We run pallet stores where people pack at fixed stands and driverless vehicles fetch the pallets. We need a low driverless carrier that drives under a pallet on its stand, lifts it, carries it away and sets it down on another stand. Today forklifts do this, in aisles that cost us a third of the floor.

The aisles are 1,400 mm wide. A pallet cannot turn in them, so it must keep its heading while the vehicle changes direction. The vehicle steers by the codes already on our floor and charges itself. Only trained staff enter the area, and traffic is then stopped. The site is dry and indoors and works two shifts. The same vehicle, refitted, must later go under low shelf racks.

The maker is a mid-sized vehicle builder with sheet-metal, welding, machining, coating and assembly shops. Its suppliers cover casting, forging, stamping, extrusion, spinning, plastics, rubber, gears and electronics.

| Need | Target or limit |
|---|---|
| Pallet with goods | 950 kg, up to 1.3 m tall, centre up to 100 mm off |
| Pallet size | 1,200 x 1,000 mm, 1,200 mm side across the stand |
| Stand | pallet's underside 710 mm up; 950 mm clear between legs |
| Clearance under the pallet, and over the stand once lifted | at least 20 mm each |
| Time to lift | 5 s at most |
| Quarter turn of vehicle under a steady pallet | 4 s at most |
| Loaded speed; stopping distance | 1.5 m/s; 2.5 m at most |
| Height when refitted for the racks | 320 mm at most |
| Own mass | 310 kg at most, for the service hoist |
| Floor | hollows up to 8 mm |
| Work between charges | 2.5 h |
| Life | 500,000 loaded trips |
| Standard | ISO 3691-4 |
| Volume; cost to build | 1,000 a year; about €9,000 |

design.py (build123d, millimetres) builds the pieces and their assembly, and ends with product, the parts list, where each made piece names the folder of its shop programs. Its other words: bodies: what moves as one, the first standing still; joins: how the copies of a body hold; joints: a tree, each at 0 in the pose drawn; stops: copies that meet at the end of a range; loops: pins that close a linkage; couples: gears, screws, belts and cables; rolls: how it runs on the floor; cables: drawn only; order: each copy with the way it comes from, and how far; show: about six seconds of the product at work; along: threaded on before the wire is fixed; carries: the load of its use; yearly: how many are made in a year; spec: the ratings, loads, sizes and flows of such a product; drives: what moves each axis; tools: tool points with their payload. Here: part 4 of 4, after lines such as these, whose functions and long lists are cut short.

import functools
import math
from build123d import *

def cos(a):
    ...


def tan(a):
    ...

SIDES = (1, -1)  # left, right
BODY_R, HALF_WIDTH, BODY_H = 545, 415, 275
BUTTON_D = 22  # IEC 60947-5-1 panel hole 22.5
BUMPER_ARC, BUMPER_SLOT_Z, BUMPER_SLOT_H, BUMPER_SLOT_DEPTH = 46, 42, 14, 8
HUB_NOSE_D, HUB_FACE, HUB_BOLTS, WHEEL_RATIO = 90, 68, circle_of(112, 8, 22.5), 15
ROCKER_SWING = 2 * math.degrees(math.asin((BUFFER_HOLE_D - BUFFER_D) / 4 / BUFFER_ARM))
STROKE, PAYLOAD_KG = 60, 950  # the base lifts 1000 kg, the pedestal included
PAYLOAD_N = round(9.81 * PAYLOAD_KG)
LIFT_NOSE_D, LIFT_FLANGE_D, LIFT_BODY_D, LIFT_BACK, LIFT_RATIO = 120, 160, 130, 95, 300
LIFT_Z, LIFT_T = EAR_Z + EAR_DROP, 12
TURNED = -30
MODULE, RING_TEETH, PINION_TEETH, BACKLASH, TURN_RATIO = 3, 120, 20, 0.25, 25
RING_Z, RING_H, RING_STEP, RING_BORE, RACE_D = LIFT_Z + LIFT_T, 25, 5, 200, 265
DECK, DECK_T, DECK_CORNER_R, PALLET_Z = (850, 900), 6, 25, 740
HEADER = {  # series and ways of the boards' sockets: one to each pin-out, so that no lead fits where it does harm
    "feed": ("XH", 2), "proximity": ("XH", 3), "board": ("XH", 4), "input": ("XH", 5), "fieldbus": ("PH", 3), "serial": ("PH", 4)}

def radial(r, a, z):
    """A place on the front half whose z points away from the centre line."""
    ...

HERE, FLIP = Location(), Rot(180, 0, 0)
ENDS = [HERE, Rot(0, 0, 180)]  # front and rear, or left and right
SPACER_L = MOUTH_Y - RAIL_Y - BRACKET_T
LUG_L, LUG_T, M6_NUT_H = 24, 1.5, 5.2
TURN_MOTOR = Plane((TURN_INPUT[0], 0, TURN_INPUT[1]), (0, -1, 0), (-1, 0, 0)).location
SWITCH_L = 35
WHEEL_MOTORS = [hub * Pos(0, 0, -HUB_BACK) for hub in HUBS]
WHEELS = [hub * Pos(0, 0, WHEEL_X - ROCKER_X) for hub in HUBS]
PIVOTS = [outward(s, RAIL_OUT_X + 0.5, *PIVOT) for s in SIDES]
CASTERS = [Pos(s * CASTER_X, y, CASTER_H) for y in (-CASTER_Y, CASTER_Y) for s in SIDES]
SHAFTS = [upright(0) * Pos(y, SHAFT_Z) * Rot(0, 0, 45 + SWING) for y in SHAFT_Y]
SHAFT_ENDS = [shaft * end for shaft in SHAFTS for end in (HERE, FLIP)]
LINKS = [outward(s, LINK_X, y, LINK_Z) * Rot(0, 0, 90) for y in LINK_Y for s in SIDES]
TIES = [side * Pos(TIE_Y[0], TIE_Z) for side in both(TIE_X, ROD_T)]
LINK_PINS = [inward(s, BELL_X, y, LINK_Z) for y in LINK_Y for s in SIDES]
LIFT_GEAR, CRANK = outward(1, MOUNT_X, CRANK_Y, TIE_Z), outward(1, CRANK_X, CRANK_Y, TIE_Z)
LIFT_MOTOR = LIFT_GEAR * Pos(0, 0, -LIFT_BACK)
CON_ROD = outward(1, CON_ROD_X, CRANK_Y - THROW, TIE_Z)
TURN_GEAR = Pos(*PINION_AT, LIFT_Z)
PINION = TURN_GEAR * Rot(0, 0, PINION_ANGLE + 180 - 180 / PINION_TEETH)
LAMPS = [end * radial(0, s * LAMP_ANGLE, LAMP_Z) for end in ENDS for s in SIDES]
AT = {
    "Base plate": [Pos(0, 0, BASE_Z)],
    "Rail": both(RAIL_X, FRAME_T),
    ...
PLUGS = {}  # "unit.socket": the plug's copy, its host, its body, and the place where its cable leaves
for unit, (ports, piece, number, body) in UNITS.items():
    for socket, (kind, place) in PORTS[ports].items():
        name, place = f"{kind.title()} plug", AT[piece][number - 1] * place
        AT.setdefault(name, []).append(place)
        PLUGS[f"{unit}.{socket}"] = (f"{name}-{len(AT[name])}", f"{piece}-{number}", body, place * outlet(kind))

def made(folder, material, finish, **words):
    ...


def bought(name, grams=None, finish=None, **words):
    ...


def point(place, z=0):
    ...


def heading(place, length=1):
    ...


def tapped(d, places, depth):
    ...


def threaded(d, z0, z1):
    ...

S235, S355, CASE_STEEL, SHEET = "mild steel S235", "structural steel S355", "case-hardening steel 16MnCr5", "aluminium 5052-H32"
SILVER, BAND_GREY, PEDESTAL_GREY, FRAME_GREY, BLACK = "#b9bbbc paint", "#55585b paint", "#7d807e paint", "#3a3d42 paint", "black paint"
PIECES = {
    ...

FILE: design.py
    "End bracket": made("end_bracket", S235, BLACK),
    "End bracket screw": bought("ISO4762 M6x10"),
    "Sensor shelf": made("sensor_shelf", S235, BLACK),
    "Shelf screw": bought("ISO4762 M4x8"),
    "Bracket nut": bought("CLINCH M4"),
    "Shelf nut": bought("CLINCH M4"),
    "Ledge nut": bought("CLINCH M5"),
    "Obstacle sensor": bought("scanning infrared obstacle sensor, 4 m, 24 V 3 W, with a warning output and two self-tested stop-field outputs", 260, "black plastic"),
    "Sensor screw": bought("ISO4762 M4x8"),
    "Charging socket": made("charging_socket", "PA6-GF30 V0", "black plastic"),
    "Socket spacer": bought("hexagon spacer M4 x 35, male-female", 11, "zinc steel", threads=threaded(4, 0, -6) + tapped(4, [Pos(0, 0, SPACER_L)], 10)),
    "Socket screw": bought("ISO7380 M4x10", finish="blackened steel"),
    "Charging contact": made("charging_contact", "copper", "silver", threads=threaded(6, -2, -17)),
    "Cable lug": bought("copper ring terminal 6 mm2, M6", 5, "copper"),
    "Contact nut": bought("ISO4032 M6"),
    "Bumper rail": made("bumper_rail", "aluminium 6063-T6", "aluminium"),
    "Bumper screw": bought("ISO4762 M4x8"),
    "Safety edge": bought("hollow safety edge 12 x 16, 850 long, self-adhesive, with switch strip and lead", 130, "black rubber", material="rubber EPDM"),
    "Side frame": made("side_frame", SHEET, "aluminium"),
    "Side frame screw": bought("ISO4762 M5x8"),
    "Wrap nut": bought("CLINCH M4"),
    "Cover nut": bought("CLINCH M5"),
    "Side panel": made("side_panel", SHEET, SILVER),
    "Panel stud": bought("STUD M4x12", finish=SILVER),
    "Panel nut": bought("ISO4032 M4"),
    "Front band": made("front_band", "ABS", BAND_GREY),
    "Rear band": made("rear_band", "ABS", BAND_GREY),
    "Rating plate": made("rating_plate", SHEET, "aluminium"),
    "Band screw": bought("ISO7380 M4x10", finish="zinc steel"),
    "Lamp lens": made("lamp_lens", "PC", "#cfd2ff plastic"),
    "Lamp board": made("lamp_board", "FR4", "white plastic"),
    "Lamp screw": bought("TAPPING 2.9x9.5"),
    "Top cover": made("top_cover", "ABS", SILVER),
    "Stop button": bought("emergency stop switch 22 mm, 40 mm mushroom, two NC contacts", 45, "#b01820 plastic", threads=threaded(BUTTON_D, 0, -15)),
    "Start button": bought("lit push button 22 mm, momentary, 24 V", 25, "stainless steel", threads=threaded(BUTTON_D, 0, -15)),
    "Main switch": bought("lit push switch 22 mm, latching, 60 V, lit from 48 V", 25, "stainless steel", threads=threaded(BUTTON_D, 0, -15)),
    "Button nut": bought("panel nut M22x1.5", 6, "nickel", threads=tapped(BUTTON_D, [Pos(0, 0, 4)], 4)),
    "Well plate": made("well_plate", SHEET, BLACK),
    "Cover screw": bought("ISO7380 M5x12", finish="zinc steel"),
    "Plus plug": bought("coded right-angle single-pole battery plug, 150 A, for 25 mm2", 60, "#c0281e plastic"),
    "Minus plug": bought("coded right-angle single-pole battery plug, 150 A, for 25 mm2, second coding", 60, "black plastic"),
    "Motor plug": bought("coded push-pull motor plug, three poles of 60 A peak and a brake pair", 35, "#d9731a plastic"),
    "Power plug": bought("coded push-pull two-pole power plug, 60 A peak", 25, "#d9731a plastic"),
    "Charge plug": bought("coded push-pull single-pole plug, 40 A", 20, "dark grey plastic"),
    "Logic plug": bought("coded push-pull three-pole plug for 48 V, 5 A", 8, "#c0281e plastic"),
    "Supply plug": bought("coded push-pull two-pole plug for 24 V, 5 A", 8, "#2d5fa0 plastic"),
    "Bus plug": bought("coded push-pull four-pole bus plug", 8, "#6a4a9c plastic"),
    "Safety plug": bought("coded push-pull six-pole plug for the stop circuit, 2 A", 8, "yellow plastic"),
    "Encoder plug": bought("coded push-pull eight-pole encoder plug", 8, "green plastic"),
    "Signal plug": bought("coded push-pull four-pole signal plug, 2 A", 8, "black plastic"),
    **{f"{kind.title()} plug": bought(f"JST {series} {ways}-way header and plug", 1, "white plastic") for kind, (series, ways) in HEADER.items()},
}


# ---------------------------------------------------------------- Bodies, joins and joints

def share(k, parts, *names):
    """The k-th of so many equal shares of each piece's copies."""
    return [f"{name}-{n + 1}" for name in names for n in range(k * len(AT[name]) // parts, (k + 1) * len(AT[name]) // parts)]


def every(*names):
    return share(0, 1, *names)


def half(k, *names):
    return share(k, 2, *names)


def some(name, *numbers):
    return [f"{name}-{n}" for n in numbers]


def plugs_of(*units):
    return [plug[0] for name, plug in PLUGS.items() if name.split(".")[0] in units]


def motor_case(axis):
    return [f"{axis} motor {part}" for part in ("stator", "brake", "encoder")]


HANDS = ("left", "right")
CORNERS = [f"{end} {hand}" for end in ("front", "rear") for hand in HANDS]
ON_SHAFT = ("Cross shaft", "Shaft tube", "Key", "Bell crank", "Bearing inner ring")
BODIES = {
    "frame": ["Base plate-1"],
    "lift rotor": every("Lift motor rotor", "Lift reducer sun"),
    "lift crank": every("Lift reducer carrier", "Lift crank", "Crank screw") + ["Crank circlip-1", "Shear pin-5"],
    "connecting rod": every("Connecting rod", "Big end bush", "Small end bush"),
    "front shaft": half(0, *ON_SHAFT) + some("Arm pin", 1, 2, 5) + every("Drive pin") + some("Arm circlip", 1, 2, 5, 6) + ["Crank circlip-2"],
    "rear shaft": half(1, *ON_SHAFT) + some("Arm pin", 3, 4, 6, 7) + some("Arm circlip", 3, 4, 7, 8),
    "lift": every("Lift plate", "Lift ear", "Ear pin", "Ear screw", "Linear bushing", "Bushing screw", "Turn reducer housing", "Turn reducer screw", *motor_case("Turn"),
                  "Turn motor screw", "Slewing inner ring", "Slewing ring screw") + ["Inductive switch-3", "Switch nut-5"] + plugs_of("turn motor"),
    "turn rotor": every("Turn motor rotor", "Turn reducer input"),
    "pinion": every("Turn reducer shaft", "Pinion", "Pinion washer", "Pinion screw"),
    "turntable": every("Slewing outer ring", "Home mark screw", "Drum", "Dowel sleeve", "Turntable plate", "Turntable screw", "Dowel", "Pedestal foot", "Pedestal screw", "Column half",
                       "Lower rib", "Upper rib", "Pedestal top", "Deck board", "Deck screw", "Camera pane", "Grip pad"),
}
for k, hand in enumerate(HANDS):
    BODIES[f"{hand} rocker"] = (half(k, "Rocker", "Pivot boss", "Pivot bush", "Caster pad", "Wheel reducer housing", "Wheel reducer screw", *motor_case("Wheel"), "Wheel motor screw")
                                + share(k + 2, 4, "Caster plate", "Caster screw") + plugs_of(f"{hand} motor"))
    BODIES[f"{hand} wheel"] = half(k, "Wheel reducer carrier", "Wheel hub", "Tread", "Wheel screw")
    BODIES[f"{hand} rotor"] = half(k, "Wheel motor rotor", "Wheel reducer sun")
    BODIES[f"{hand} tie rod"] = half(k, "Tie rod", "Tie bush")
for k, corner in enumerate(CORNERS):
    BODIES[f"{corner} link"] = share(k, 4, "Lift link", "Link bush")
    BODIES[f"{corner} swivel"] = share(k, 4, "Caster fork")
    BODIES[f"{corner} caster"] = share(k, 4, "Caster wheels")


def joined(how, parts, hosts):
    """Joins the parts to the hosts, an equal share to each."""
    parts, hosts = (every(x) if isinstance(x, str) else x for x in (parts, hosts))
    return [[part, hosts[n * len(hosts) // len(parts)], how] for n, part in enumerate(parts)]


JOINS = [
    # MIG fillet welds
    *joined("weld", every("Rail", "Cross member", "Battery sill", "Pivot beam", "Bolster", "Caster bridge", "Bearing pad", "Lift mount", "Guide pad"), "Base plate"),
    *joined("weld", "Guide socket", every("Guide pad", "Bolster")),
    *joined("weld", every("Bolster", "Pivot lug"), "Pivot beam"),
    *joined("weld", ["Cross member-2", "Lift mount-1"], "Guide pad"),
    *joined("weld", every("Rail", "Pivot lug", "Bolster rib"), "Bolster"),
    *[[member, rail, "weld"] for member in every("Cross member", "Battery sill", "Pivot beam") for rail in every("Rail")],
    *joined("weld", some("Cross member", 1, 2), "Lift mount"),
    *joined("weld", some("Cross member", 1, 2) + ["Lift mount-1", "Rail-1"], "Mount lid"),
    *joined("weld", "Caster bridge", "Rail"),
    *joined("weld", "Caster gusset", "Caster bridge"),
    *joined("weld", "Caster gusset", "Rail"),
    *joined("weld", "Pivot boss", "Rocker"),
    *joined("weld", "Caster pad", "Rocker"),
    *joined("weld", "Lift ear", "Lift plate"),
    *joined("weld", "Column half", "Pedestal foot"),
    ["Column half-1", "Column half-2", "weld"],
    *joined("weld", every("Column half", "Lower rib", "Upper rib"), "Pedestal top"),
    *[[rib, column, "weld"] for rib in every("Lower rib", "Upper rib") for column in every("Column half")],
    *[[upper, lower, "weld"] for upper in every("Upper rib") for lower in every("Lower rib")],
    # Press fits
    *joined("press", "Guide post", "Guide socket"),
    *joined("press", "Shear pin", every("Bearing pad", "Bolster", "Bolster", "Lift crank")),
    *joined("press", "Pivot bush", "Pivot boss"),
    *joined("press", "Link bush", "Lift link"),
    *joined("press", "Tie bush", "Tie rod"),
    *joined("press", every("Big end bush", "Small end bush"), "Connecting rod"),
    *joined("press", some("Arm pin", 1, 2, 3, 4), "Bell crank"),
    *joined("press", every("Drive pin") + some("Arm pin", 5, 6, 7), "Bell crank"),
    *joined("press", "Bell crank", "Cross shaft"),
    *joined("press", "Bearing inner ring", "Cross shaft"),
    *joined("press", "Dowel", "Turntable plate"),
    *joined("press", "Standoff", "Front tray"),
    *joined("press", "Tray nut", "Rear tray"),
    *joined("press", "Wrap nut", "Side frame"),
    *joined("press", "Cover nut", "Side frame"),
    *joined("press", some("Bracket nut", 1, 2), half(0, "End bracket")),
    *joined("press", some("Bracket nut", 3, 4, 5, 6), half(1, "End bracket")),
    *joined("press", "Ledge nut", "End bracket"),
    *joined("press", "Shelf nut", "Sensor shelf"),
    *joined("press", "Panel stud", "Side panel"),  # clinched in before the panel is coated
    *[[plug, host, "solder" if plug.split()[0].lower() in HEADER else "press"] for plug, host, *_ in PLUGS.values()],  # plugs latch; on a board only the header is soldered
    # Bonds and ties. Screws in metal, and the pinion's above all, are set with threadlocker, which is left off this list
    *joined("overmould", "Tread", "Wheel hub"),
    *joined("tie", "Cable tie", "Cable tray"),
    *joined("glue", "Stop buffer", "Stop peg"),
    *joined("glue", "Foam pad", "Battery strap"),
    *joined("glue", "Cable grommet", "Rail"),
    *joined("glue", every("Grip pad", "Camera pane"), "Deck board"),
    *joined("glue", "Rating plate", "Rear band"),
    *joined("glue", "Safety edge", "Bumper rail"),
    *joined("glue", "Lamp lens", every("Front band", "Rear band")),
]

X, Y, UP, DOWN = [1, 0, 0], [0, 1, 0], [0, 0, 1], [0, 0, -1]


def hinge(name, on, place, axis=X, **words):
    return {"name": name, "type": "hinge", "on": on, "moves": name, "at": point(place), "axis": axis, **words}


def loop(a, b, place):
    return {"between": [a, b], "at": point(place), "axis": X}


JOINTS = [
    hinge("lift crank", "frame", CRANK, range=[0, 180]),
    hinge("lift rotor", "frame", LIFT_MOTOR),
    hinge("connecting rod", "lift crank", CON_ROD),
    hinge("front shaft", "frame", SHAFTS[0]),
    hinge("rear shaft", "frame", SHAFTS[1]),
    {"name": "lift", "type": "slide", "on": "frame", "moves": "lift", "at": [0, 0, LIFT_Z], "axis": UP},
    hinge("turntable", "lift", Pos(0, 0, RING_Z), UP),
    hinge("pinion", "lift", PINION, UP),
    hinge("turn rotor", "lift", TURN_GEAR * TURN_MOTOR),
]
LOOPS = [loop("connecting rod", "front shaft", AT["Small end bush"][0])]
COUPLES = [
    {"follows": "lift rotor", "drive": "lift crank", "ratio": LIFT_RATIO, "between": every("Lift reducer sun", "Lift reducer carrier"), "unit": True},
    {"follows": "pinion", "drive": "turntable", "ratio": -RING_TEETH / PINION_TEETH, "between": every("Pinion", "Slewing outer ring")},
    {"follows": "turn rotor", "drive": "pinion", "ratio": TURN_RATIO, "between": every("Turn reducer input", "Turn reducer shaft"), "unit": True},
]
DRIVES = [
    # The reducer limits the lift; 10.3 kN on a throw of 30 mm asks 331 Nm, 370 to 400 with friction, and tilts its output with 700 Nm.
    {"joint": "lift crank", "by": every("Lift motor stator", "Lift motor rotor"), "rated": 500, "peak": 640, "speed": 60, "brake": True},
    # A full pallet turned through 90 degrees in 3 s asks about 150 Nm.
    {"joint": "turntable", "by": every("Turn motor stator", "Turn motor rotor"), "rated": 170, "peak": 300, "speed": 120, "brake": True},
]
STOPS = []
for k, hand in enumerate(HANDS):
    JOINTS += [hinge(f"{hand} rocker", "frame", PIVOTS[k], range=[-ROCKER_SWING, ROCKER_SWING], holds_by="load"),  # the floor under wheel and caster holds it
               hinge(f"{hand} wheel", f"{hand} rocker", WHEELS[k]),
               hinge(f"{hand} rotor", f"{hand} rocker", WHEEL_MOTORS[k]),
               hinge(f"{hand} tie rod", "front shaft", TIES[k])]
    LOOPS.append(loop(f"{hand} tie rod", "rear shaft", AT["Tie bush"][2 * k + 1]))
    STOPS += [{"joint": f"{hand} rocker", "at": s * ROCKER_SWING, "between": half(k, "Rocker", "Stop buffer")} for s in SIDES]
    COUPLES.append({"follows": f"{hand} rotor", "drive": f"{hand} wheel", "ratio": WHEEL_RATIO, "between": half(k, "Wheel reducer sun", "Wheel reducer carrier"), "unit": True})
    DRIVES.append({"joint": f"{hand} wheel", "by": half(k, "Wheel motor stator", "Wheel motor rotor"), "rated": 33, "peak": 98, "speed": 1200, "brake": True})
for k, corner in enumerate(CORNERS):
    JOINTS += [hinge(f"{corner} link", f"{corner.split()[0]} shaft", LINKS[k]),
               hinge(f"{corner} swivel", "frame" if k < 2 else f"{HANDS[k - 2]} rocker", CASTERS[k], UP),
               hinge(f"{corner} caster", f"{corner} swivel", AT["Caster wheels"][k])]
    LOOPS.append(loop(f"{corner} link", "lift", AT["Link bush"][2 * k + 1]))


# ---------------------------------------------------------------- Order of assembly

def place_of(copy):
    name, _, number = copy.rpartition("-")
    return AT[name][int(number) - 1]


def put(parts, way=UP, travel=300):
    return [{"put": parts, "from": way, "travel": travel}]


def led(parts, *moves):
    """Parts that leave their place by these moves, and then upward."""
    return [{"put": parts, "path": [*moves, [0, 0, 300]]}]


def fitted(parts, travel=40, sense=1):
    """Parts that come along their own z; those that point the same way go in one step."""
    ways = {}
    for part in parts:
        ways.setdefault(tuple(heading(place_of(part), sense)), []).append(part)
    return [step for way, same in ways.items() for step in put(same, list(way), travel)]


def aside(name, first, steps):
    return [{"group": name, "steps": [{"put": first}, *steps]}]


def across(s, length=1):
    return [s * length, 0, 0]


def bushed(name, rod, bushes):
    return aside(name, rod, fitted(bushes))


def caster(k):
    return put(share(k, 4, "Caster plate", "Caster fork", "Caster wheels"), DOWN, 120) + fitted(share(k, 4, "Caster screw"), 100)


def motor(axis):
    return [*motor_case(axis), f"{axis} motor rotor"]


def drive_unit(k):
    s, name, peg = SIDES[k], f"{HANDS[k]} drive unit", f"{HANDS[k]} stop"
    return (aside(name, half(k, "Rocker"), fitted(half(k, "Pivot boss"), 100) + put(half(k, "Caster pad"), DOWN, 100)
                  + fitted(half(k, "Pivot bush")[:1], sense=-1) + fitted(half(k, "Pivot bush")[1:]) + caster(k + 2)
                  + put(half(k, "Wheel reducer housing", "Wheel reducer carrier", "Wheel reducer sun"), across(-s), 100) + fitted(half(k, "Wheel reducer screw"), 80)
                  + aside(f"{HANDS[k]} tyred wheel", half(k, "Wheel hub"), fitted(half(k, "Tread"), 80)) + put([f"@{HANDS[k]} tyred wheel"], across(s), 80) + fitted(half(k, "Wheel screw")))
            + put([f"@{name}"]) + fitted(half(k, "Pivot pin"), 190) + aside(peg, half(k, "Stop peg"), fitted(half(k, "Stop buffer"), 100, -1)) + put([f"@{peg}"], across(s), 190)
            + put(half(k, "Keeper plate")) + fitted(half(k, "Keeper screw"), 90)
            + led(half(k, *motor("Wheel")), across(-s, 60)) + led(half(k, "Wheel motor screw"), across(-s, 200), [0, 0, 1]))


def cross_shaft(k):
    """All its press fits are made on the bench; the front one takes the connecting rod with it."""
    steps = fitted(half(k, "Shaft tube"), 400) + put(half(k, "Key"), list(Plane(SHAFTS[k]).x_dir), 30)
    for n in (2 * k, 2 * k + 1):
        link = f"{CORNERS[n]} bushed link"
        crank = (fitted(some("Arm pin", n + 1) + (some("Arm pin", n + 4) if n else every("Drive pin")), 70, -1)
                 + bushed(link, share(n, 4, "Lift link"), share(n, 4, "Link bush")) + put([f"@{link}"], heading(LINK_PINS[n]), 40) + fitted(some("Arm circlip", n + 1)))
        if n == 0:
            crank += bushed("bushed connecting rod", every("Connecting rod"), every("Big end bush", "Small end bush")) + put(["@bushed connecting rod"], across(-1), 40) + fitted(["Crank circlip-2"])
        steps += (aside(f"{CORNERS[n]} crank", share(n, 4, "Bell crank"), crank) + put([f"@{CORNERS[n]} crank"], heading(SHAFT_ENDS[n]), 100)
                  + fitted(share(n, 4, "Bearing inner ring", "Bearing outer ring")) + fitted(share(n, 4, "Bearing block"), sense=-1))
    name = ("front", "rear")[k] + " cross shaft"
    return aside(name, half(k, "Cross shaft"), steps) + put([f"@{name}"]) + fitted(half(k, "Block screw"), 200)


def side_wall(k):
    name = f"{HANDS[k]} wall"
    return (aside(name, half(k, "Side frame"), fitted(half(k, "Wrap nut", "Cover nut"), 20)
                  + aside(f"{HANDS[k]} panel", half(k, "Side panel"), fitted(half(k, "Panel stud"), sense=-1)) + put([f"@{HANDS[k]} panel"], across(SIDES[k]), 60) + fitted(half(k, "Panel nut")))
            + put([f"@{name}"], across(SIDES[k]), 120) + fitted(half(k, "Side frame screw"), 250))


def lit_band(k):
    name, piece = ("front lamps", "rear lamps")[k], ("Front band", "Rear band")[k]
    steps = fitted(half(k, "Lamp lens"), 30, -1)
    for n in (2 * k + 1, 2 * k + 2):
        steps += aside(f"lamp {n}", some("Lamp board", n), fitted(plugs_of(f"lamp {n}"))) + put([f"@lamp {n}"], heading(LAMPS[n - 1], -1), 30)
    return aside(name, every(piece), steps + fitted(half(k, "Lamp screw"), 20)) + put([f"@{name}"], [0, -SIDES[k], 0]) + fitted(half(k, "Band screw"))


def top_cover(k):
    name, button, unit = (("front cover", "Start button", "start"), ("rear cover", "Main switch", "main"))[k]
    return aside(name, half(k, "Top cover"), fitted(half(k, "Stop button") + every(button), 80) + fitted(half(k, "Button nut"), 60) + fitted(plugs_of(f"stop {k + 1}", unit))) + put([f"@{name}"])


PLUG_TRAVEL = 12
ORDER = (
    # Frame
    [{"put": every("Base plate")}] + put(every("Bearing pad", "Guide pad", "Bolster")) + put(every("Cross member", "Battery sill", "Pivot beam", "Guide socket", "Bolster rib"))
    + put(every("Lift mount", "Pivot lug")) + put(every("Rail")) + put(every("Caster bridge", "Mount lid")) + put(every("Caster gusset"))
    + put(every("Guide post")) + fitted(some("Shear pin", 1, 2, 3, 4), 200)  # pressed into the bare frame
    + put(every("Cable saddle", "Cable grommet")) + fitted(every("Saddle screw"), 200)
    # Running gear
    + caster(0) + caster(1) + drive_unit(0) + drive_unit(1) + fitted(plugs_of("left motor", "right motor"), PLUG_TRAVEL)
    + aside("cameras", every("Camera bridge"), fitted(every("Camera"), 120) + fitted(every("Camera screw"), 20) + fitted(plugs_of("camera 1", "camera 2")))
    + put(["@cameras"]) + fitted(every("Bridge screw"), 200)
    # Lift
    + cross_shaft(0) + cross_shaft(1)
    + aside("lift gearmotor", every("Lift reducer housing", "Lift reducer carrier", "Lift reducer sun"),
            aside("pinned crank", every("Lift crank"), fitted(["Shear pin-5"], sense=-1)) + put(["@pinned crank"], heading(CRANK), 40) + fitted(every("Crank screw"))
            + fitted(every(*motor("Lift")), 60, -1) + fitted(every("Lift motor screw"), 180) + fitted(plugs_of("lift motor")))
    + led(["@lift gearmotor"], across(-1, 72)) + fitted(every("Lift reducer screw"), 150) + led(["Crank circlip-1"], across(1, 8))
    + aside("end switches", every("Switch bracket"), fitted(some("Inductive switch", 1, 2), sense=-1) + fitted(some("Switch nut", 1, 3)) + fitted(some("Switch nut", 2, 4), sense=-1))
    + put(["@end switches"]) + fitted(every("Switch bracket screw"), 220)
    + aside("lift table", every("Lift plate"), put(every("Lift ear"), DOWN, 60) + fitted(every("Linear bushing"), 80) + fitted(every("Bushing screw"), 80)
            + put(["Inductive switch-3"], DOWN, 60) + put(["Switch nut-5"], DOWN, 60)
            + aside("turn gearmotor", every("Turn reducer housing", "Turn reducer shaft", "Turn reducer input"), fitted(every(*motor("Turn")), 60, -1) + fitted(every("Turn motor screw"), 150) + fitted(plugs_of("turn motor")))
            + put(["@turn gearmotor"], DOWN, 120) + fitted(every("Turn reducer screw")))
    + put(["@lift table"])
    + [step for k, s in enumerate(SIDES) for step in led(some("Ear pin", k + 1, k + 3), across(s, 40))] + fitted(every("Ear screw"))
    + [step for k, s in enumerate(SIDES) for step in bushed(f"{HANDS[k]} bushed tie rod", half(k, "Tie rod"), half(k, "Tie bush"))
       + led([f"@{HANDS[k]} bushed tie rod"], across(s, 17)) + led(some("Arm circlip", k + 5, k + 7), across(s, 8))]
    # Turntable drive
    + aside("slewing ring", every("Slewing inner ring", "Slewing outer ring"), fitted(every("Home mark screw"))) + put(["@slewing ring"]) + fitted(every("Slewing ring screw"), 60)
    + put(every("Pinion")) + put(every("Pinion washer")) + put(every("Pinion screw"))
    # Electrics
    + [step for k, hand in enumerate(HANDS) for step in
       aside(f"{hand} front tray", half(k, "Front tray"), fitted(half(k, "Standoff"), sense=-1)) + aside(f"{hand} rear tray", half(k, "Rear tray"), fitted(half(k, "Tray nut")))
       + put([f"@{hand} front tray"]) + put([f"@{hand} rear tray"])]
    + put(every("Servo drive")) + fitted(every("Drive screw"), 220) + put(every("Cable tray")) + fitted(every("Tray screw"), 200)
    + put(every("Button stay")) + [step for k, s in enumerate(SIDES) for step in led(half(k, "Stay screw"), across(-s, 12))]
    + put(every("Battery")) + put(every("Foam pad")) + put(every("Battery strap")) + fitted(every("Strap screw"), 220)
    + aside("controller", every("Control board"), fitted(plugs_of("board"))) + put(["@controller"])
    + put(every("Navigation computer", "Converter", "Safety controller", "Contactor", "Fuse block")) + fitted(every("Board screw", "Computer screw", "Module screw", "Aerial"), 100)
    + aside("sensor head", half(0, "End bracket"), fitted(some("Bracket nut", 1, 2) + half(0, "Ledge nut"))
            + aside("shelf", every("Sensor shelf"), fitted(every("Shelf nut"))) + put(["@shelf"], [0, -1, 0], 60) + fitted(every("Shelf screw"), 90) + put(every("Obstacle sensor")) + put(every("Sensor screw")))
    + aside("charging head", half(1, "End bracket"), fitted(some("Bracket nut", 3, 4, 5, 6) + half(1, "Ledge nut")) + fitted(every("Socket spacer"))
            + aside("contacts", every("Charging socket"), fitted(every("Charging contact"), 70) + fitted(half(0, "Contact nut")) + fitted(every("Cable lug")) + fitted(half(1, "Contact nut")))
            + put(["@contacts"], Y, 60) + fitted(every("Socket screw"), 70))
    + put(["@sensor head"]) + put(["@charging head"]) + fitted(every("End bracket screw"), 100)
    + fitted(plugs_of("turn drive", "left drive", "lift drive", "right drive", "battery", "contactor", "fuses", "converter", "safety", "computer", "sensor"), PLUG_TRAVEL)
    + [{"put": every("Cable tie"), "in_place": "tied"}]
    # Covers
    + [step for k in (0, 1) for step in aside(f"bumper {k + 1}", half(k, "Bumper rail"), put(half(k, "Safety edge"), [0, -SIDES[k], 0], 60)) + put([f"@bumper {k + 1}"], [0, -SIDES[k], 0], 200)]
    + fitted(every("Bumper screw"), 250) + side_wall(0) + side_wall(1) + lit_band(0) + lit_band(1) + put(every("Rating plate"), Y, 40)
    + put(every("Well plate")) + top_cover(0) + top_cover(1) + fitted(every("Cover screw"))
    # Turntable and pedestal
    + put(half(0, "Dowel sleeve")) + put(every("Drum")) + put(half(1, "Dowel sleeve")) + put(every("Turntable plate")) + fitted(every("Turntable screw", "Dowel"), 120)
    + aside("pedestal", every("Pedestal foot"), put(half(0, "Column half"), travel=420) + put(half(1, "Column half"), travel=420) + put(every("Lower rib")) + put(every("Upper rib")) + put(every("Pedestal top")))
    + put(["@pedestal"]) + fitted(every("Pedestal screw"), 430) + put(every("Deck board")) + fitted(every("Deck screw", "Camera pane", "Grip pad"))
)

# ---------------------------------------------------------------- Harness

LEADS = {  # where a cable ends: its body, and a place whose z points along the cable
    **{name: (body, place) for name, (_, _, body, place) in PLUGS.items()},
    **{f"{name} switch": (body, place * FLIP * Pos(0, 0, SWITCH_L)) for name, body, place in zip(("raised", "lowered", "home"), ("frame", "frame", "lift"), AT["Inductive switch"])},
    **{f"edge {k + 1}": ("frame", end * radial(BODY_R - BUMPER_SLOT_DEPTH - 6, 0, BUMPER_SLOT_Z) * FLIP) for k, end in enumerate(ENDS)},
    **{f"lug {k + 1}": ("frame", lug * Pos(LUG_L, 0, 4) * Rot(0, 90, 0)) for k, lug in enumerate(AT["Cable lug"])},
}
BEND = 3.5  # a bend's radius, in cable diameters
RED, POWER, MOTOR, ENCODER, BUS, SAFETY, SIGNAL = (f"{colour} plastic" for colour in ("#c0281e", "black", "#e8761c", "#3c8c4a", "#6a4a9c", "#e0c020", "#8a8d90"))

def rounded(corners, r):
    """Points and directions along a way whose corners are bent to r."""
    ways = [(b - a).normalized() for a, b in zip(corners, corners[1:])]
    points = [(corners[0], ways[0])]
    for corner, before, after in zip(corners[1:], ways, ways[1:]):
        angle = before.get_angle(after) / 2
        crown = (corner + (after - before).normalized() * (r / cos(angle) - r), (before + after).normalized())
        for spot, way in [(corner - before * r * tan(angle), before), *[crown] * (angle > 25), (corner + after * r * tan(angle), after)]:
            if min((spot - points[-1][0]).length, (spot - corners[-1]).length) > 1:
                points.append((spot, way))
    return points + [(corners[-1], ways[-1])]


def cable(d, finish, start, end, *ways):
    """A way names its corners by the coordinates that change. With two ways, the first moves with its body, and the cable hangs free between them."""
    here, runs = dict(zip("xyz", point(LEADS[start][1]))), [[] for _ in ways]
    for run, way in zip(runs, ways):
        for corner in way.split():
            here.update({word[0]: float(word[1:]) for word in corner.split(",")})
            run.append(Vector(*here.values()))
    runs[0].insert(0, LEADS[start][1].position)
    runs[-1].append(LEADS[end][1].position)
    return {"d": d, "finish": finish, "through": [[LEADS[name][0], [round(v, 2) for v in spot], [round(v, 4) for v in way]]
                                                  for name, run in zip((start, end), runs) for spot, way in rounded(run, BEND * d)]}


# Supply rails
#   48 V drives: battery (51.2 V, 39 Ah, fused 125 A, 160 A for 10 s), contactor (200 A) and fuse block, joined by 25 mm2 and 150 A plugs.
#     Both wheel motors at their peak take 114 A, and 147 A with the turn motor; the lift runs only at rest.
#     Branches of 2 x 4 mm2: 30 A each to the left, right and lift drives, 20 A to the turn drive.
#   48 V charging: two contacts at the rear, 30 A, to the battery's protection board, which keeps them dead until the dock answers.
#   48 V logic: battery, fused 5 A, to the converter. The main switch wakes the battery's isolating contactor.
#     Poles of the logic plugs: 48 V, 0 V, wake. The switch joins its socket's standby 48 V to wake, and its lamp lies between wake and 0 V; the converter leaves wake free.
#   24 V: converter, 4 A: out 1 control board (0.4 A with lamps and sensors), out 2 computer (0.8 A), out 3 safety controller, STO inputs, contactor coil and the drives' logic (1.2 A).
#   5 V: the computer's USB, 0.4 A to each camera. 3.3 V: converter U1 on the control board, 0.5 A.
# Drivers and inputs
#   Left, right and lift motor (750 W, 19 A, 57 A peak) and turn motor (400 W, 11 A, 33 A peak): each has the servo drive of its name (20 A, 60 A peak).
#   Its screened "power" cable carries three phases of 2.5 mm2 (turn motor: 1.5) and the pair from the drive's safe brake output;
#   its "encoder" cable goes to the drive's encoder input.
#   The four drives and the battery hang on the control board's CAN; the plug in the right drive's "bus out" is the terminator.
#   Both CAN sockets and the computer's RS-485 socket have a TVS array beside their pins.
#   Raised, lowered and home switch, the obstacle sensor's warning field and the start button: 24 V inputs of the control board, at the sockets of their names.
#   Lamps 1 to 4: transistor Q1 of the control board. Floor camera (1) and pallet camera (2): the computer's USB. There is no fan.
# Stop circuit
#   Inputs of the safety controller: both stop buttons, both safety edges, both outputs of the obstacle sensor's stop field, and the two-hand control, which acts without delay (see below).
#   When one of the others opens, the control board ramps the drives down on the battery. At rest, or after 2.2 s at the latest, the safety controller opens
#   both STO channels, which run through all four drives and also drop their brakes, and then the contactor. Either of them alone stops the robot.
#   Poles of the STO lead: STO 1, STO 2, 24 V, 0 V, feedback out and back. Its unswitched 24 V keeps the drives' logic, encoders, CAN and feedback
#   contacts alive while the contactor is open; power stages and brakes are fed through the contactor alone.
#   The plug in the right drive's "STO out" closes the drives' feedback loop. With that loop and the contactor's mirror contact closed,
#   and only then, the start button's second contact resets the controller; nothing restarts by itself.
#   The plug in the safety controller's "two hands" socket bridges that input. In service a two-hand control takes its place: the STO channels
#   then close only while both its buttons are held, and open at once when one is let go. The control board lets only lift and turntable run.
#   Loaded, the robot runs at 1.5 m/s and stops in 1.5 m (1.8 m on the brakes alone), within the 4 m of the stop field.
#   The edges back it up at a creep of 0.05 m/s, at which it docks and at which alone it reverses.
# Between trays, saddles and grommets the loom is tied every 150 mm; these ties are left out
CABLES = [
    # 48 V
    cable(11, RED, "battery.plus", "contactor.in", "y320"),
    cable(11, RED, "contactor.out", "fuses.plus", "x-351.6,y250"),
    cable(11, POWER, "battery.minus", "fuses.minus", "y308 x-257"),
    cable(10, POWER, "fuses.out 1", "turn drive.supply", "y121 x-258,y110,z199.5 y-115 x-261,z161 z72 x-125 x-103,z36.5 x103 x125,z72 x261 z193 x300,y-229"),
    cable(10, POWER, "fuses.out 2", "left drive.supply", "y94,z199.5 y-127 z72 x-125 x-103,z36.5 x103 x125,z72 x273 z186 x358,y-121"),
    cable(10, POWER, "fuses.out 3", "lift drive.supply", "y94,z199.5 y-74 x-300,y-94,z213 y-229"),
    cable(10, POWER, "fuses.out 4", "right drive.supply", "y120 x-304,y103,z199.5 y-96 x-358,y-121"),
    cable(6, RED, "lug 1", "battery.charge plus", "x88 x135,y491"),
    cable(6, POWER, "lug 2", "battery.charge minus", "x-88 x-135,y491"),
    cable(4, POWER, "battery.logic", "converter.in", "x288"),
    cable(4, SIGNAL, "battery.switch", "main.link", "x-235 x-242,y376.2,z188 x-273.3"),
    # 24 V
    cable(4, POWER, "converter.out 1", "board.supply", "y257 z234 y105 x271,z202 y-108 y-114,z204 y-281"),
    cable(4, POWER, "converter.out 2", "computer.supply", "y256.5 x-239 y128,z217 x-266,z202 y-285 z230 x-330"),
    cable(4, POWER, "converter.out 3", "safety.supply", ""),
    # Motors with their brakes, and encoders
    cable(12, MOTOR, "left motor.power", "left drive.motor", "x108 y-95", "x160,y-141 x272 z195 x358,y-146"),
    cable(6, ENCODER, "left motor.encoder", "left drive.encoder", "x135 y-74", "x175,y-104,z100 x297 z168 y-167 x358"),
    cable(12, MOTOR, "right motor.power", "right drive.motor", "x-108 y-95", "x-160,y-141 x-274 y-146,z195 x-358"),
    cable(6, ENCODER, "right motor.encoder", "right drive.encoder", "x-135 y-74", "x-175,y-104,z100 x-252 z168 y-167 x-358"),
    cable(12, MOTOR, "lift motor.power", "lift drive.motor", "x-161 y-204 x-300"),
    cable(6, ENCODER, "lift motor.encoder", "lift drive.encoder", "x-247 z175 y-183 x-300"),
    cable(10, MOTOR, "turn motor.power", "turn drive.motor", "x120", "x220.5,y300,z135 y338 z213 y118 x304,z209 y78,z199.5 y-66 x300,y-82,z205 y-204"),
    cable(6, ENCODER, "turn motor.encoder", "turn drive.encoder", "x115", "x222,y298,z121 y350 z222 x295 y101 y88,z198 y-128 x300,y-141,z175 y-183"),
    # CAN and RS-485
    cable(4, BUS, "board.drives", "left drive.bus in", "z187 y-184 x358"),
    cable(4, BUS, "left drive.bus out", "turn drive.bus in", "z161 x300,y-166"),
    cable(4, BUS, "turn drive.bus out", "lift drive.bus in", "z161 x267 z72 y-106 x119 z34 x-125 z72 x-253 y-114,z161 y-166 x-300"),
    cable(4, BUS, "lift drive.bus out", "right drive.bus in", "z161 y-184 x-358"),
    cable(4, BUS, "battery.data", "board.battery", "x277 z238 y110 z202 y-283 x303,y-281,z190"),
    cable(4, BUS, "computer.board", "board.computer", "z224 x-282 y-100 z72 x-124 z34 x119 z72 x323 y-242 z187 x335,y-281"),
    # Stop circuit
    cable(4, SIGNAL, "safety.board", "board.safety", "y112 x256,y103,z197 y-267 x287,y-281"),
    cable(4, SAFETY, "safety.coil and mirror", "contactor.coil and mirror", "x367 y227,z195 x249 y256.5 x-240 y382 x-288,z201"),
    cable(4, SAFETY, "safety.STO", "left drive.STO in", "y104 x286,z197 y-152 x358 y-216"),
    cable(4, SAFETY, "left drive.STO out", "turn drive.STO in", "z161 x300,y-174 y-134"),
    cable(4, SAFETY, "turn drive.STO out", "lift drive.STO in", "z161 x257,y-88 z72 x134 z34 x-128 z72 x-286 z161 x-300,y-134"),
    cable(4, SAFETY, "lift drive.STO out", "right drive.STO in", "z173 x-358,y-216"),
    cable(4, SAFETY, "safety.edge 1", "edge 1", "y118 x262,y108,z197 y-145 z143 y-462 z42 x0"),
    cable(4, SAFETY, "safety.edge 2", "edge 2", "x363 z168 x264 y461 z37 x17 x0,z42"),
    cable(4, SAFETY, "safety.stop 1", "stop 1.link", "y118 x268,y110,z197 y-102 x237,z169 y-387 x203.8,y-417.9"),
    cable(4, SAFETY, "safety.stop 2", "stop 2.link", "x363 y256.5 x220,z189 x-203.8 z161 y417.9"),
    cable(4, SAFETY, "safety.field", "sensor.field", "y113 x274,y109,z197 y-125 x243,z218 y-478 x-18"),
    cable(4, SAFETY, "safety.reset", "start.reset", "y108 x280,z197 y-123 x238,z183 y-376.2 x267.6"),
    # Sensors, button and lamps
    cable(4, SIGNAL, "camera 1.link", "computer.camera 1", "x-79 y-162 z33.5 x-201 z72 x-251 z219 x-294 y-285"),
    cable(4, SIGNAL, "camera 2.link", "computer.camera 2", "y-154 x-96 z33.5 x-200 z72 x-276 z226 y-285"),
    cable(4, SIGNAL, "sensor.link", "board.sensor", "z213 x241 y-309 x319"),
    cable(4, SIGNAL, "raised switch", "board.raised", "y-282 x0 z38.5 y-149 x199 y-154,z72 x243 z187 y-309 x271"),
    cable(4, SIGNAL, "lowered switch", "board.lowered", "y-267 x-2,z145 y-149 z33.5 x201 y-162,z72 x249 z192 y-309 x287"),
    cable(4, SIGNAL, "home switch", "board.home", "z168 y244 x130", "x222,y310,z111 y360 z220 y112 x259,z202 y-309 x303"),
    cable(4, SIGNAL, "start.link", "board.button", "z188 x335 y-295"),
    cable(4, SIGNAL, "lamp 1.link", "board.lamp 1", "x266.8,y-426.9 x271,y-415,z187 y-295"),
    cable(4, SIGNAL, "lamp 2.link", "board.lamp 2", "x-263.1,y-421 z102 y-461 x243 z195 x287 y-295"),
    cable(4, SIGNAL, "lamp 3.link", "board.lamp 3", "x-268.4,y429.5 y149 x-283,y136 y127,z202 y-94 z72 x-130 z34 x121 z72 x255 z193 y-295 x303"),
    cable(4, SIGNAL, "lamp 4.link", "board.lamp 4", "x268.4,y429.5 y134 x283,y129,z202 y-279 x319,y-295"),
]


product = {
    "name": "Warehouse pallet lifting AGV",
    "yearly": 1000,
    "pieces": PIECES,
    "bodies": BODIES,
    "joins": JOINS,
    "joints": JOINTS,
    "stops": STOPS,
    "loops": LOOPS,
    "couples": COUPLES,
    "drives": DRIVES,
    "tools": [{"on": "Deck board-1", "at": [0, 0, PALLET_Z], "payload_kg": PAYLOAD_KG}],
    "rolls": {"along": [0, -1, 0], "wheels": [[f"{hand} wheel", f"Tread-{k + 1}"] for k, hand in enumerate(HANDS)] + [[f"{corner} caster", f"Caster wheels-{k + 1}"] for k, corner in enumerate(CORNERS)]},
    "carries": [{"on": every("Grip pad"), "newtons": PAYLOAD_N}],
    "cables": CABLES,
    "order": ORDER,
    "show": [
        {"move": {"turntable": -TURNED}, "seconds": 0.8},
        {"move": {"lift crank": 180}, "seconds": 3},
        {"move": {"roll": 400}, "seconds": 1.2},
        {"move": {"lift crank": 0}, "seconds": 3},
        {"move": {"roll": 700, "turntable": 90 - TURNED}, "light": True, "seconds": 1.5},
    ],
    "spec": {"grams": 245000, "size": [None, None, PALLET_Z], "volts": 48,  # 195 kg base and 50 kg pedestal
             "work": [{"drive": "lift crank", "by": "motor", "out": "lift", "travel": STROKE, "newtons": PAYLOAD_N, "rated": 1000 * DRIVES[0]["rated"]}]},
}
